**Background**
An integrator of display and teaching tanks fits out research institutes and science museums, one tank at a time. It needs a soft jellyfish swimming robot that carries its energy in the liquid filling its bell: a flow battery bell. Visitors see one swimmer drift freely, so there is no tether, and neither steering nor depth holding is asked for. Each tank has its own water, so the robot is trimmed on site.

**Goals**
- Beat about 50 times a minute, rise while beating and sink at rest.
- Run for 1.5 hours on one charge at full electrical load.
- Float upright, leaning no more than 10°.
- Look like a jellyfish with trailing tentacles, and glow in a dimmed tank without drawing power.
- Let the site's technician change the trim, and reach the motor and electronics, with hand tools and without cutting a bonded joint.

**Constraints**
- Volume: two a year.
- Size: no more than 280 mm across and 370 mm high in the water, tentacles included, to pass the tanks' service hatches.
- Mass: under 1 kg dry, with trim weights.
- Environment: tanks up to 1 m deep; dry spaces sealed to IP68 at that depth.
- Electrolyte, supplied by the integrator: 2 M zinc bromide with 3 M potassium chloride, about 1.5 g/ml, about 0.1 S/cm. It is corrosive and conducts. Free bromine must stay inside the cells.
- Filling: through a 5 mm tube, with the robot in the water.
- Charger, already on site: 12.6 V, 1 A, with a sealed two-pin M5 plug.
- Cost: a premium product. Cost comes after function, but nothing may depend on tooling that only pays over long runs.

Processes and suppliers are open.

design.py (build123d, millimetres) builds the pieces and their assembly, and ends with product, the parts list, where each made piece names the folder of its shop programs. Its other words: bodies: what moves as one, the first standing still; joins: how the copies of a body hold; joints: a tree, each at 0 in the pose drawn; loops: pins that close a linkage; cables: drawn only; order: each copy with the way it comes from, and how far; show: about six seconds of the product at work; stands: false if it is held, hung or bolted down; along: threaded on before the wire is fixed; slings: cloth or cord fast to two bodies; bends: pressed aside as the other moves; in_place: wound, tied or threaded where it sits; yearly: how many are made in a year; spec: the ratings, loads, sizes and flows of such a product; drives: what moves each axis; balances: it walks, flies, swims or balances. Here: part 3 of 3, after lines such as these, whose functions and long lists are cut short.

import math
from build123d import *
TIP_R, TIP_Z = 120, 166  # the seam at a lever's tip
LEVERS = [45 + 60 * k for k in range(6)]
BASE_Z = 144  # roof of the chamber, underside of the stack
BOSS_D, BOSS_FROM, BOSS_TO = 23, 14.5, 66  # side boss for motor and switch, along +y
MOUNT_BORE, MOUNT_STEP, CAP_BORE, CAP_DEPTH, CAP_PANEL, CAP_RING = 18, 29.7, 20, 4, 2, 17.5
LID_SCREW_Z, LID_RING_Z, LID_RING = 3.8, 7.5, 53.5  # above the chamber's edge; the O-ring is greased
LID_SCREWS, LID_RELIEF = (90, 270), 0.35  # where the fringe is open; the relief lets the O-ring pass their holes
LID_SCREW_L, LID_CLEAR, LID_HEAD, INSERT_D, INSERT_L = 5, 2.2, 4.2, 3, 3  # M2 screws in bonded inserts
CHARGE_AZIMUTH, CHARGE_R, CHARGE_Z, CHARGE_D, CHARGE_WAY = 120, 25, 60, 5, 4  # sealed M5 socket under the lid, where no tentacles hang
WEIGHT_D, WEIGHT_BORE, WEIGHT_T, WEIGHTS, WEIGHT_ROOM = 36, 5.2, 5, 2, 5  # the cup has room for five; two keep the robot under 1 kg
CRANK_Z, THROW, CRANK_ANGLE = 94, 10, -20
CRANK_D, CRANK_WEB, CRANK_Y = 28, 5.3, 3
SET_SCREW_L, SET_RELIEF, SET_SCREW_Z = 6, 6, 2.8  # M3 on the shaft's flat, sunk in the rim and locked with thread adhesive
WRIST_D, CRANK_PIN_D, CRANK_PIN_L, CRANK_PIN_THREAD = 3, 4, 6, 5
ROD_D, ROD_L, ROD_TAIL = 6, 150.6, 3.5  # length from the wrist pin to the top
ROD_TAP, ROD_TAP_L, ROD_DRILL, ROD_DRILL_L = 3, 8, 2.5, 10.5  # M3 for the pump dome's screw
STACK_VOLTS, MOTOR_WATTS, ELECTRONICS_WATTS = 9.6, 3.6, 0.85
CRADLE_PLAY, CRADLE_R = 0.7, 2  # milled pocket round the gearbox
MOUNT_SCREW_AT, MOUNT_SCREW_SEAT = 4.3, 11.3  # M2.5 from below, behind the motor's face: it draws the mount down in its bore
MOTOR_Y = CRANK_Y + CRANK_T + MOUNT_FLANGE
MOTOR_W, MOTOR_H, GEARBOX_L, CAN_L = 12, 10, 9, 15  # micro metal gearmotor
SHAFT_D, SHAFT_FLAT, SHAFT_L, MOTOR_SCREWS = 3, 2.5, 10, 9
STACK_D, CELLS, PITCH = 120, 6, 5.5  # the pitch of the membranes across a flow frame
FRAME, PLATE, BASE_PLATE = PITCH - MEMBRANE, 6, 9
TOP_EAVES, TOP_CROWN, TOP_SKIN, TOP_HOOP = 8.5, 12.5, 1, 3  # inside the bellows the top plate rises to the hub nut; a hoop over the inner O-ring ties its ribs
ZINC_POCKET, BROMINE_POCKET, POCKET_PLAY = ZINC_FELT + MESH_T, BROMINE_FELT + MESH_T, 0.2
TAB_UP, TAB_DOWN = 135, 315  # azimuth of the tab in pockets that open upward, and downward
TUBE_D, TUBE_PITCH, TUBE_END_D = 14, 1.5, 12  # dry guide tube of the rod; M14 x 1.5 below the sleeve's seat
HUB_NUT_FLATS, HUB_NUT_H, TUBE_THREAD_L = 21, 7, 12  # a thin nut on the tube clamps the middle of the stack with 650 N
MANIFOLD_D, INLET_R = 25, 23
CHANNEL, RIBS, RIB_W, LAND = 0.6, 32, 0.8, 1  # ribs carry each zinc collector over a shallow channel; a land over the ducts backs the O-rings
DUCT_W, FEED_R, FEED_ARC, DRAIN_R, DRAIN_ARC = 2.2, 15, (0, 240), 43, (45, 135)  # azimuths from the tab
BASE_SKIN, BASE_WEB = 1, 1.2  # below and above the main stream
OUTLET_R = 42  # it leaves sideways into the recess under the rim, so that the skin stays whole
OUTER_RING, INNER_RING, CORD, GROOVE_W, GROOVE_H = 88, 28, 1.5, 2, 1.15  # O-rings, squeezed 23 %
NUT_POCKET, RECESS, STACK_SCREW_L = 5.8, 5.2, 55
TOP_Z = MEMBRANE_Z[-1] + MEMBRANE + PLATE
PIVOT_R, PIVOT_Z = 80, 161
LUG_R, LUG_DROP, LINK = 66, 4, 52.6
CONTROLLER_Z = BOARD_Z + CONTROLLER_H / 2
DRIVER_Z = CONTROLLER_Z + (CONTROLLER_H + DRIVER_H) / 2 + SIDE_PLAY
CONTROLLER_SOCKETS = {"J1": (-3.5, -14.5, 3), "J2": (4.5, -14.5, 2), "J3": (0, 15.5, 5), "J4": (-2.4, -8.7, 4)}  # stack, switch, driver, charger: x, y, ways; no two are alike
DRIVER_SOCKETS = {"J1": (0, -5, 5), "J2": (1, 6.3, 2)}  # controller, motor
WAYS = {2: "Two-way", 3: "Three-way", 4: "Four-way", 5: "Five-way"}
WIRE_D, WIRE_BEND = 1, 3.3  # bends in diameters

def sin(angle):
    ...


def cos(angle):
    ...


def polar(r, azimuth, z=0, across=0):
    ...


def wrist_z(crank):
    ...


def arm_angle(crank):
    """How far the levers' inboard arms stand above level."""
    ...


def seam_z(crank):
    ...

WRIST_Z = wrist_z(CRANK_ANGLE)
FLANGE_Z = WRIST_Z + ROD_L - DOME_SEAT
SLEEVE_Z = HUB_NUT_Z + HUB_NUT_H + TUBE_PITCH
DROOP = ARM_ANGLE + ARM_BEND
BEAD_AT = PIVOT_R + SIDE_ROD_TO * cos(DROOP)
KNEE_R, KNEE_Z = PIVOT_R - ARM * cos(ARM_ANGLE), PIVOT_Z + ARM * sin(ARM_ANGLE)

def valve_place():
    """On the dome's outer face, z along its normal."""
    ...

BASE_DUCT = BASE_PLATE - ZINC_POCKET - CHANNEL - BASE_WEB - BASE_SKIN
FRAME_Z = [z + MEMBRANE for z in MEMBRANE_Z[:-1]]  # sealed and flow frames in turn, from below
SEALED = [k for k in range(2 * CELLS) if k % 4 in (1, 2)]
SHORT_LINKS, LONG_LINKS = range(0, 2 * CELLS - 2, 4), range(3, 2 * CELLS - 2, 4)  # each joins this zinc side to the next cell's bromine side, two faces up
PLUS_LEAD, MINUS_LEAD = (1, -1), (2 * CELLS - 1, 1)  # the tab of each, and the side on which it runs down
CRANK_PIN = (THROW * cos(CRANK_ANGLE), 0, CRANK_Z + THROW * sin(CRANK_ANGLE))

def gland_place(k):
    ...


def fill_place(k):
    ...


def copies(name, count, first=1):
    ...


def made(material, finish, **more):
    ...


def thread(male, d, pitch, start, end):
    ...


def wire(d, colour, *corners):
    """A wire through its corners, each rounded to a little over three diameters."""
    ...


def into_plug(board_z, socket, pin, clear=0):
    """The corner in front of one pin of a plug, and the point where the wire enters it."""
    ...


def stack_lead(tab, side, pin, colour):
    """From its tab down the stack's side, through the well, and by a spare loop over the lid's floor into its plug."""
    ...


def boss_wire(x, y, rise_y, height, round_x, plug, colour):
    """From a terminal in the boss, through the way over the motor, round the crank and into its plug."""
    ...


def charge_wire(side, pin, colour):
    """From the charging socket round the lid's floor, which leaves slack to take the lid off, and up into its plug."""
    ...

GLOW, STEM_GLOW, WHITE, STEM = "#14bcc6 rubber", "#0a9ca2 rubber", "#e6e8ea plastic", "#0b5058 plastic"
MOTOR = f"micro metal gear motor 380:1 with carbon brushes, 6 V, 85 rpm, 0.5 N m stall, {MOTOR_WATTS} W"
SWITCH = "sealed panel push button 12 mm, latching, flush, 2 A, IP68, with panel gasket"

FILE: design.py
MADE = {
    "Bell dome": made("silicone", GLOW),
    "Bell floor": made("silicone", GLOW),
    "Tip pocket": made("silicone", "clear"),
    "Collar ring": made("resin", WHITE),
    "Fringe": made("silicone", STEM_GLOW),
    "Refill valve": made("silicone", "#bfe9e6 rubber"),
    "Valve stopper": made("resin", "#bfe9e6 plastic"),
    "Chamber": made("resin", STEM),
    "Lid": made("resin", STEM),
    "Switch cap": made("resin", STEM),
    "Ballast cup": made("resin", "black plastic"),
    "Weight": made("stainless steel 316", "stainless steel"),
    "Motor mount": made("aluminium 6061-T6", "aluminium", threads=[thread(False, 2.5, 0.45, [0, MOUNT_BORE / 2, MOUNT_SCREW_AT], [0, MOTOR_H / 2 + CRADLE_PLAY, MOUNT_SCREW_AT])]),
    "Crank": made("aluminium 6061-T6", "aluminium", threads=[thread(False, 3, 0.5, [THROW, 0, 0], [THROW, 0, CRANK_WEB]), thread(False, 3, 0.5, [0, CRANK_D / 2 - SET_RELIEF, SET_SCREW_Z], [0, SHAFT_D / 2, SET_SCREW_Z])]),
    "Connecting rod": made("resin", WHITE),
    "Wrist pin": made("phosphor bronze", "bronze"),
    "Central rod": made("titanium grade 2", "titanium", threads=[thread(False, ROD_TAP, 0.5, [0, 0, ROD_L], [0, 0, ROD_L - ROD_TAP_L])]),
    "Base plate": made("resin", WHITE, threads=[thread(True, TUBE_D, TUBE_PITCH, [0, 0, SLEEVE_Z - BASE_Z], [0, 0, SLEEVE_Z - BASE_Z - TUBE_THREAD_L])]),
    "Top plate": made("resin", WHITE),
    "Sealed frame": made("PP", WHITE),  # the bromine wets only PP, FKM, titanium, carbon and the membrane
    "Tab gland": made("rubber FKM", "black rubber"),
    "Fill seal": made("rubber FKM", "black rubber"),
    "Flow frame": made("resin", WHITE),  # like the end plates, it holds only the zinc side's salt solution
    "Membrane": made("PTFE", "#9cc4e8 plastic", flexible=True),
    "Collector": made("titanium grade 2", "titanium", flexible=True),
    "Zinc felt": made("felt", "#2c3340 felt"),  # carbon felt sprayed with graphene
    "Bromine felt": made("felt", "#1c1c1e felt"),  # carbon felt sprayed with activated carbon
    "Short series link": made("titanium grade 2", "titanium"),
    "Long series link": made("titanium grade 2", "titanium"),
    "Bellows": made("rubber", "#b4bfbc rubber"),
    "Rod sleeve": made("rubber", "#a3bdbd rubber"),
    "Pump dome": made("resin", WHITE),
    "Lever": made("resin", WHITE),
    "Link": made("resin", WHITE),
    "Side rod": made("titanium grade 2", "titanium"),
    "Tip bead": made("resin", WHITE),
    "Pivot pin": made("titanium grade 2", "titanium"),
    "Lever pin": made("titanium grade 2", "titanium"),
    "Controller board": made("FR4", "green"),
    "Driver board": made("FR4", "green"),
}
TITANIUM = {"material": "titanium grade 2", "finish": "titanium"}
STAINLESS = {"material": "stainless steel 316", "finish": "stainless steel"}
FKM = {"material": "rubber FKM", "finish": "black rubber"}
EPOXY = {"bought": "unfilled novolac epoxy potting resin, degassed and poured", "material": "resin", "finish": "#c8922e plastic"}
BOUGHT = {
    "Gearmotor": {"bought": MOTOR, "material": "steel", "finish": "brass", "grams": 8.5, "threads": [thread(False, 1.6, 0.35, [x, 0, 0], [x, 0, -1.5]) for x in (-MOTOR_SCREWS / 2, MOTOR_SCREWS / 2)]},
    "Gearmotor shaft": {"bought": MOTOR, "material": "steel", "finish": "steel", "grams": 1.5},
    "Switch": {"bought": SWITCH, **STAINLESS, "grams": 5, "threads": [thread(True, 12, 0.75, [0, 0, 0], [0, 0, -12])]},
    "Switch button": {"bought": SWITCH, "material": "stainless steel 316", "finish": "red plastic", "grams": 0.8},
    "Switch nut": {"bought": SWITCH, "material": "nickel brass", "finish": "nickel", "grams": 1.1, "threads": [thread(False, 12, 0.75, [0, 0, 0], [0, 0, 3])]},
    "Crank pin": {"bought": f"shoulder screw {CRANK_PIN_D} x {CRANK_PIN_L}, M3 x {CRANK_PIN_THREAD}, 12.9", "material": "alloy steel 12.9", "finish": "blackened steel", "grams": 1.6, "threads": [thread(True, 3, 0.5, [0, 0, -0.8], [0, 0, -CRANK_PIN_THREAD])]},
    "Bearing inner ring": {"bought": "BEARING 6802"},
    "Bearing outer ring": {"bought": "BEARING 6802"},
    "Mount screw": {"bought": "ISO4762 M2.5x6"},
    "Set screw": {"bought": f"ISO4026 M3x{SET_SCREW_L}"},
    "Motor screw": {"bought": "ISO4762 M1.6x3"},
    "Stack screw": {"bought": f"ISO4762 M3x{STACK_SCREW_L}", **TITANIUM},
    "Stack washer": {"bought": "ISO7089 M3", **TITANIUM},
    "Stack nut": {"bought": "ISO4032 M3", **TITANIUM},
    "Hub nut": {"bought": f"ISO4035 M{TUBE_D}x{TUBE_PITCH}", **TITANIUM},
    "Dome screw": {"bought": "ISO7380 M3x10", **TITANIUM},
    "Ballast screw": {"bought": "button head socket screw M4 x 35, threaded to the head", **STAINLESS, "grams": 3.5, "threads": [thread(True, 4, 0.7, [0, 0, -1.4], [0, 0, -35])]},
    "Ballast nut": {"bought": "ISO4032 M4", **STAINLESS},
    "Weight nut": {"bought": "ISO4035 M4", **STAINLESS},
    "Lid screw": {"bought": f"countersunk machine screw M2 x {LID_SCREW_L}, DIN 965, black stainless", **STAINLESS, "finish": "blackened steel", "grams": 0.15, "threads": [thread(True, 2, 0.4, [0, 0, -1.1], [0, 0, -LID_SCREW_L - 0.2])]},
    "Lid insert": {"bought": f"knurled bond-in insert M2 x {INSERT_L}, stainless", **STAINLESS, "grams": 0.1, "threads": [thread(False, 2, 0.4, [0, 0, 0], [0, 0, -INSERT_L])]},
    "Charge socket": {"bought": "M5 circular panel connector, 2 pins, keyed, 1 A, IP68", **STAINLESS, "grams": 1.6, "threads": [thread(True, CHARGE_D, 0.5, [0, 0, -2], [0, 0, -6.5])]},
    "Charge cap": {"bought": "M5 connector screw cap with seal, IP68", **STAINLESS, "finish": "blackened steel", "grams": 1, "threads": [thread(False, CHARGE_D, 0.5, [0, 0, 0], [0, 0, -4.7])]},
    "Cover screw": {"bought": "countersunk thread-forming screw 2.2 x 6.5, black stainless", **STAINLESS, "finish": "blackened steel", "grams": 0.2, "threads": [thread(True, 2.2, -0.8, [0, 0, -1.2], [0, 0, -6.5])]},
    "Outer O-ring": {"bought": f"ORING {OUTER_RING}x{CORD}", **FKM},
    "Inner O-ring": {"bought": f"ORING {INNER_RING}x{CORD}", **FKM},
    "Lid O-ring": {"bought": f"ORING {LID_RING}x{CORD}", **FKM},
    "Cap O-ring": {"bought": f"ORING {CAP_RING}x{CORD}", **FKM},
    "Potting": {"bought": "polyurethane potting compound, poured", "material": "rubber", "finish": "grey rubber"},
    "Tab potting": EPOXY,
    "Link potting": EPOXY,
    "Lead potting": EPOXY,
    **{f"{name} socket": {"bought": f"JST PH header B{ways}B-PH-K, 2 A", "material": "PA6", "finish": "white plastic", "grams": round(0.05 * (ways + 1), 2)} for ways, name in WAYS.items()},
    **{f"{name} plug": {"bought": f"JST PH plug PHR-{ways} with crimp contacts, 2 A", "material": "PA6", "finish": "white plastic", "grams": round(0.05 * ways, 2)} for ways, name in WAYS.items()},
}

HOLDERS = ["Base plate-1", "Sealed frame-1", "Flow frame-1", "Sealed frame-2", "Flow frame-2", "Sealed frame-3", "Top plate-1"]
HOLDER = [HOLDERS[(k + 1) // 2] for k in range(2 * CELLS)]  # of each electrode
FELT = [f"{'Bromine' if k in SEALED else 'Zinc'} felt-{k // 2 + 1}" for k in range(2 * CELLS)]
TAB_SEAL = [f"Tab {'gland' if k in SEALED else 'potting'}-{k // 2 + 1}" for k in range(2 * CELLS)]
POTTED_ROWS = ["Link potting-1", "Lead potting-1"]
BOARD_SOCKETS = {"Controller board-1": [f"{name} socket-1" for name in WAYS.values()], "Driver board-1": ["Two-way socket-2", "Five-way socket-2"]}
LINKS = {f"{size} series link-{n}": k for size, faces in (("Short", SHORT_LINKS), ("Long", LONG_LINKS)) for n, k in enumerate(faces, 1)}
ABOVE, BELOW, FRONT, BEHIND = [0, 0, 1], [0, 0, -1], [0, -1, 0], [0, 1, 0]


def put(names, way=None, travel=20):
    return {"put": names if isinstance(names, list) else [names], **({"from": list(way), "travel": travel} if way else {})}


def frame_steps(n):
    """A plate or frame with its collectors, whose tabs are threaded through their slots and sealed there, its felts and its O-rings."""
    steps = [put(HOLDERS[n])]
    for k in (k for k in range(2 * CELLS) if HOLDER[k] == HOLDERS[n]):
        way = BELOW if k % 2 else ABOVE
        seal = put(TAB_SEAL[k], gland_place(k).z_axis.direction) if k in SEALED else {"put": [TAB_SEAL[k]], "in_place": "poured"}
        steps += [{"put": [f"Collector-{k + 1}"], "in_place": "threaded"}, seal, put(FELT[k], way, 60)]
        if k in SEALED:
            steps.append(put([f"Outer O-ring-{k // 2 + 1}", f"Inner O-ring-{k // 2 + 1}"], way))
    return {"group": f"layer {n}", "steps": steps}


def lever_steps(k, azimuth):
    tangent, outward = polar(1, azimuth + 90), polar(cos(DROOP), azimuth, -sin(DROOP))
    rod = [put(f"Side rod-{k}", outward), put(f"Tip bead-{k}", outward), put(f"Tip pocket-{k}", outward)]
    steps = [put(f"Lever-{k}"), *rod, put(f"Link-{k}", ABOVE), put(f"Pivot pin-{k}", tangent, 12)]
    return [{"group": f"lever {k}", "steps": steps}, put(f"@lever {k}", ABOVE, 60), put(f"Lever pin-{k}", tangent)]


def board_group(board):
    sockets = BOARD_SOCKETS[board]
    return {"group": board[:-2], "steps": [put(board), put(sockets, BEHIND), put([s.replace("socket", "plug") for s in sockets], BEHIND)]}


def span(travel):
    values = [10 * (travel(a) - travel(CRANK_ANGLE)) for a in range(360)]
    return [math.floor(min(values)) / 10, math.ceil(max(values)) / 10]


VALVE_WAY = list(valve_place().z_axis.direction)

product = {
    "name": "Jellyfish robot with a flow battery bell",
    "yearly": 2,
    "balances": True,  # it swims
    "stands": False,  # it hangs in the water
    "pieces": {**{name: {"folder": name.lower().replace(" ", "_"), **entry} for name, entry in MADE.items()}, **BOUGHT},
    "bodies": {
        "frame": [],
        "crank": ["Crank-1", "Crank pin-1", "Set screw-1", "Bearing outer ring-1", "Gearmotor shaft-1"],
        "connecting rod": ["Connecting rod-1", "Wrist pin-1"],
        "rod": ["Central rod-1", "Pump dome-1", "Dome screw-1"],
        **{f"lever {k}": [f"Lever-{k}", f"Side rod-{k}", f"Tip bead-{k}"] for k in range(1, 7)},
        **{f"link {k}": [f"Link-{k}", f"Pivot pin-{k}", f"Pivot pin-{k + 6}"] for k in range(1, 7)},
        # Only the floor's edge goes the whole stroke: the collar stays on the stem, the pleat rolls out, and the crown with its valve is held up by its air and the pump dome
        "rim": ["Bell dome-1", "Bell floor-1", *copies("Tip pocket", 6)],
        "button": ["Switch button-1"],
    },
    "joins": [
        ["Base plate-1", "Chamber-1", "glue"],
        ["Bell dome-1", "Bell floor-1", "glue"], ["Fringe-1", "Bell floor-1", "glue"],
        ["Bell floor-1", "Chamber-1", "press"], ["Collar ring-1", "Bell floor-1", "press"],
        ["Refill valve-1", "Bell dome-1", "glue"], ["Valve stopper-1", "Refill valve-1", "press"],
        ["Bellows-1", "Top plate-1", "glue"], ["Bellows-1", "Pump dome-1", "glue"], ["Rod sleeve-1", "Base plate-1", "glue"], ["Rod sleeve-1", "Central rod-1", "glue"],
        ["Rod sleeve-1", "Pump dome-1", "press"],
        ["Wrist pin-1", "Connecting rod-1", "glue"], ["Bearing outer ring-1", "Crank-1", "press"],
        *[[name, "Lid-1", "glue"] for name in ("Ballast nut-1", "Charge socket-1", *copies("Lid insert", 2))],
        ["Controller board-1", "Chamber-1", "snap"],
        # A zinc collector is bonded to its resin layer and its tab is potted; PP takes no glue, so a bromine tab is held and sealed by its gland
        *[[f"Collector-{k + 1}", holder, "glue"] for k, holder in enumerate(HOLDER) if k not in SEALED],
        *[join for k, seal in enumerate(TAB_SEAL) for join in ([seal, HOLDER[k], "press" if k in SEALED else "glue"], [f"Collector-{k + 1}", seal, "glue"])],
        *[[f"Fill seal-{n}", HOLDER[k], "press"] for n, k in enumerate(SEALED, 1)],
        ["Potting-1", "Chamber-1", "glue"],
        # Links and leads are bonded to the tabs with silver-filled epoxy. The potting keeps them dry: it bonds to each tab and to the abraded end of its seal
        *[[name, f"Collector-{face + 1}", "glue"] for name, k in LINKS.items() for face in (k, k + 2)],
        *[[POTTED_ROWS[k % 2], name, "glue"] for k, seal in enumerate(TAB_SEAL) for name in (f"Collector-{k + 1}", seal)],
        *[[row, layer, "glue"] for row in POTTED_ROWS for layer in HOLDERS[::2]],
        *[join for k in range(1, 7) for join in (
            [f"Side rod-{k}", f"Lever-{k}", "glue"], [f"Tip bead-{k}", f"Side rod-{k}", "glue"], [f"Lever pin-{k}", "Base plate-1", "glue"],
            [f"Pivot pin-{k}", f"Link-{k}", "glue"], [f"Pivot pin-{k + 6}", f"Link-{k}", "glue"], [f"Tip pocket-{k}", "Bell floor-1", "glue"])],
        *[join for board, sockets in BOARD_SOCKETS.items() for s in sockets for join in ([s, board, "solder"], [s.replace("socket", "plug"), s, "press"])],
    ],
    "joints": [
        # The crank ends every stroke, so rod, levers and rim have no stops of their own
        {"name": "crank", "type": "hinge", "on": "frame", "moves": "crank", "at": [0, MOTOR_Y, CRANK_Z], "axis": FRONT},
        {"name": "big end", "type": "hinge", "on": "crank", "moves": "connecting rod", "at": CRANK_PIN, "axis": FRONT},
        {"name": "rod", "type": "slide", "on": "frame", "moves": "rod", "at": [0, 0, (BASE_Z + TOP_Z) / 2], "axis": ABOVE, "range": span(wrist_z)},
        *[{"name": f"lever {k}", "type": "hinge", "on": "frame", "moves": f"lever {k}", "at": polar(PIVOT_R, a, PIVOT_Z), "axis": polar(1, a + 90), "range": span(arm_angle)} for k, a in enumerate(LEVERS, 1)],
        *[{"name": f"link {k}", "type": "hinge", "on": "rod", "moves": f"link {k}", "at": polar(LUG_R, a, FLANGE_Z - LUG_DROP), "axis": polar(1, a + 90)} for k, a in enumerate(LEVERS, 1)],
        {"name": "bell rim", "type": "slide", "on": "frame", "moves": "rim", "at": [0, 0, TIP_Z], "axis": ABOVE, "range": span(seam_z)},
        {"name": "switch", "type": "slide", "on": "frame", "moves": "button", "at": [0, BOSS_TO + CAP_PANEL + 1.5, CRANK_Z], "axis": FRONT, "range": [0, 1.5]},
    ],
    "loops": [
        {"between": ["connecting rod", "rod"], "at": [0, 0, WRIST_Z], "axis": FRONT},
        *[{"between": [f"link {k}", f"lever {k}"], "at": polar(KNEE_R, a, KNEE_Z), "axis": polar(1, a + 90)} for k, a in enumerate(LEVERS, 1)],
        # Each bead stays in its pocket and the soft rim draws in with it
        *[{"between": ["rim", f"lever {k}"], "type": "slot", "at": polar(BEAD_AT, a, seam_z(CRANK_ANGLE)), "axis": polar(1, a + 90), "along": polar(1, a)} for k, a in enumerate(LEVERS, 1)],
    ],
    # The motor would stall at 0.5 N m; the bridge's current limit holds it under the 0.25 that its gears bear
    "drives": [{"joint": "crank", "by": ["Gearmotor-1", "Gearmotor shaft-1"], "rated": 0.12, "peak": 0.23, "speed": 510, "brake": False}],
    # Soft membranes that are fast to two bodies and fold between them
    "slings": [["Bellows-1", "frame", "rod"], ["Rod sleeve-1", "frame", "rod"], ["Bell floor-1", "frame", "rim"], ["Bell dome-1", "frame", "rim"]],
    # The pockets turn with the rods; the floor lies against the levers' knees when the tips are up, and the crown on the smooth pump dome when they are down
    "bends": [
        *[[f"Tip pocket-{k}", f"{name}-{k}"] for name in ("Side rod", "Tip bead") for k in range(1, 7)],
        *[["Bell floor-1", f"{name}-{k}"] for name in ("Lever", "Link", "Pivot pin") for k in range(1, 7)],
        *[["Bell dome-1", name] for name in ("Pump dome-1", "Dome screw-1", "Central rod-1", "Rod sleeve-1")],
    ],
    # Rails: the stack gives 9.6 V at 1.6 A (10.8 V unloaded) to controller J1, through a 1.5 A resettable fuse against shorts and the switch on J2, which stops everything.
    # The switched 9.6 V feeds the controller's 5 V regulator (30 mA) and, over the five-way lead, the DRV8871 bridge, which is limited to 0.78 A.
    # The gearmotor (3.6 W) hangs on driver J2. The controller reads its back-EMF over the same lead, sets the duty for 50 beats a minute (about 4.4 V),
    # and cuts it after half a second of stall or when the stack falls to 8.4 V. There is no brake or encoder; a shunt in the stack's lead counts its charge.
    # A 12.6 V, 1 A charger feeds J4 through the sealed socket and a blocking diode. It joins the supply ahead of J2, so that it also starts a robot whose stack is flat.
    # From there a MOSFET and the fuse lead to the stack. Its body diode lets the stack discharge, but charge enters only while the controller holds it on, up to 0.92 Ah.
    # Below that count the controller holds it on in a run too, since the diode alone would take about 0.7 V of the 9.6, or 7 % of the run.
    # The robot stays afloat for this, with the switch on, and pumps; with the switch off it doesn't charge
    # The stack's two leads are insulated titanium wire. Every lead reaches its socket with the boards drawn out below the chamber
    "cables": [
        stack_lead(*PLUS_LEAD, 2, "red"),
        stack_lead(*MINUS_LEAD, 0, "black"),
        *[boss_wire(x, BOSS_TO - 18, 17.5 + 1.4 * n, CRANK_Z + 15 + 1.4 * n, -19.5 - 1.4 * n, into_plug(CONTROLLER_Z, CONTROLLER_SOCKETS["J2"], 1 - n, 1.4 * n), "yellow") for n, x in enumerate((-1.75, 1.75))],
        *[boss_wire(x, MOTOR_Y + 25.5, 21 + 1.4 * n, DRIVER_Z + DRIVER_SOCKETS["J2"][1], -12 - 1.4 * n, into_plug(DRIVER_Z, DRIVER_SOCKETS["J2"], n, 1.4 - 1.4 * n), colour) for n, (x, colour) in enumerate(((-4, "red"), (4, "black")))],
        *[wire(WIRE_D, colour, *into_plug(CONTROLLER_Z, CONTROLLER_SOCKETS["J3"], n)[::-1], *into_plug(DRIVER_Z, DRIVER_SOCKETS["J1"], n)) for n, colour in enumerate(("blue", "black", "white", "orange", "red"))],
        charge_wire(1, 0, "black"),
        charge_wire(-1, 3, "red"),
    ],
    "order": [
        put("Chamber-1"),
        {"put": ["Potting-1"], "in_place": "poured"},
        put("Bell floor-1", ABOVE, 60),
        put("Collar ring-1", ABOVE),
        # The stack is laid up on four M3 x 100 draw rods in every second screw hole. They line up the layers and the wet membranes, and squeeze the felts by 34;
        # the hub nut and four screws go on, and the other four then take the rods' place. The rods are the shop's tools and are not drawn
        {"group": "stack", "steps": [
            frame_steps(0), put("@layer 0"),
            *[step for n in range(1, CELLS + 1) for step in (put(f"Membrane-{n}", ABOVE, 50), frame_steps(n), put(f"@layer {n}", ABOVE, 50))],
            put("Hub nut-1", ABOVE), put(copies("Stack nut", 8), BELOW), put(copies("Stack washer", 8), ABOVE), put(copies("Stack screw", 8), ABOVE, 45),
            *[put(name, polar(1, TAB_DOWN if k % 2 else TAB_UP)) for name, k in LINKS.items()],
            *[put(f"Fill seal-{n}", fill_place(k).z_axis.direction) for n, k in enumerate(SEALED, 1)]]},
        put("@stack", ABOVE, 30),
        # The floor is folded back, and the two leads are bonded to their tabs. Each row is dried, cast in a silicone trough that grips the flanks of its ears, and tested for leak current
        {"put": POTTED_ROWS, "in_place": "poured"},
        # The rod in its guide carries the crank to its place, and the mount's nose enters the bearing up to its shoulder
        {"group": "crank", "steps": [put("Crank-1"), put(["Bearing outer ring-1", "Bearing inner ring-1"], BEHIND), put("Connecting rod-1", FRONT), put("Crank pin-1", FRONT), put("Central rod-1", ABOVE), put("Wrist pin-1", FRONT)]},
        put("@crank", BELOW, 200),
        {"group": "motor", "steps": [put("Motor mount-1"), put(["Gearmotor-1", "Gearmotor shaft-1"], BEHIND, 40), put(copies("Motor screw", 2), FRONT)]},
        put("@motor", BEHIND, 70),
        put("Mount screw-1", BELOW),
        put("Set screw-1", [sin(CRANK_ANGLE), 0, -cos(CRANK_ANGLE)], 30),
        {"group": "switch", "steps": [put("Switch cap-1"), put(["Switch-1", "Switch button-1"], BEHIND, 30), put("Switch nut-1", FRONT, 25), put("Cap O-ring-1", FRONT, 25)]},
        put("@switch", BEHIND, 30),
        put(copies("Cover screw", 2), BEHIND),
        # Both boards are plugged together outside, and slide in edge to edge
        *[board_group(board) for board in BOARD_SOCKETS],
        {"group": "boards", "steps": [put("@Controller board"), put("@Driver board", ABOVE, 5)]},
        put("@boards", BELOW, 70),
        put("Rod sleeve-1", ABOVE, 90),
        put("Bellows-1", ABOVE, 90),
        *[step for k, a in enumerate(LEVERS, 1) for step in lever_steps(k, a)],
        put("Pump dome-1", ABOVE, 85),
        put("Dome screw-1", ABOVE),
        *[put(f"Pivot pin-{k + 6}", polar(1, a + 90), 12) for k, a in enumerate(LEVERS, 1)],
        {"group": "dome", "steps": [put("Bell dome-1"), put("Refill valve-1", VALVE_WAY)]},
        put("@dome", ABOVE, 120),
        {"group": "lid", "steps": [put("Lid-1"), *[put(f"Lid insert-{n}", polar(1, a)) for n, a in enumerate(LID_SCREWS, 1)], put("Ballast nut-1", [1, 0, 0], 12),
                                   put("Charge socket-1", BELOW), put("Charge cap-1", BELOW), put("Lid O-ring-1", ABOVE)]},
        put("@lid", BELOW),
        *[put(f"Lid screw-{n}", polar(1, a)) for n, a in enumerate(LID_SCREWS, 1)],
        {"group": "ballast", "steps": [put("Ballast cup-1"), put("Ballast screw-1", BELOW, 40), *[put(name, ABOVE, 45) for name in copies("Weight", WEIGHTS)], put("Weight nut-1", ABOVE)]},
        put("@ballast", BELOW, 45),
        put("Fringe-1", BELOW, 90),
        put("Valve stopper-1", VALVE_WAY),
    ],
    "show": [{"move": {"switch": 1.5}, "seconds": 0.4}, {"move": {"crank": 1440}, "seconds": 5.6, "steady": True}],
    "spec": {
        # It is filled in the water, and drained before it is lifted out
        "grams": 710 + 80,  # with two weights; the liquid sealed in the bromine chambers adds 154
        "size": [240, 240, 300],
        "volts": STACK_VOLTS,
        "watts": MOTOR_WATTS + ELECTRONICS_WATTS,
        "ip": 68,  # for the depth of a tank
        # Each sealed chamber is filled with 17.1 ml of the bell's liquid (2 M zinc bromide, 3 M potassium chloride) and 1 M of the complexing agent MEP
        # (N-ethyl-N-methylpyrrolidinium bromide), which binds the bromine as an oil in the felt
        "run_hours": 1.5,
        # At 50 beats a minute the pump asks 9 N at mid-stroke; with bell, bellows and sleeve the crank needs 0.08 N m steadily and 0.19 at most
        "work": [{"drive": "crank", "by": "motor", "out": "rod", "travel": 2 * THROW, "newtons": 9, "rated": 120}],
        "flows": [{"of": "water", "bar": 0.018, "in": polar(INLET_R + 6, 180 / RIBS, TOP_Z - PLATE + TOP_EAVES), "out": out, "bore": 0.5}
                  for out in (polar(OUTLET_R - 1, 180 / RIBS, BASE_Z + BASE_SKIN + BASE_DUCT / 2), *[polar(DRAIN_R + 3, TAB_DOWN - DRAIN_ARC[1], z + (LAND + ZINC_POCKET + CHANNEL) / 2) for z in FRAME_Z[1::2]])],
    },
}
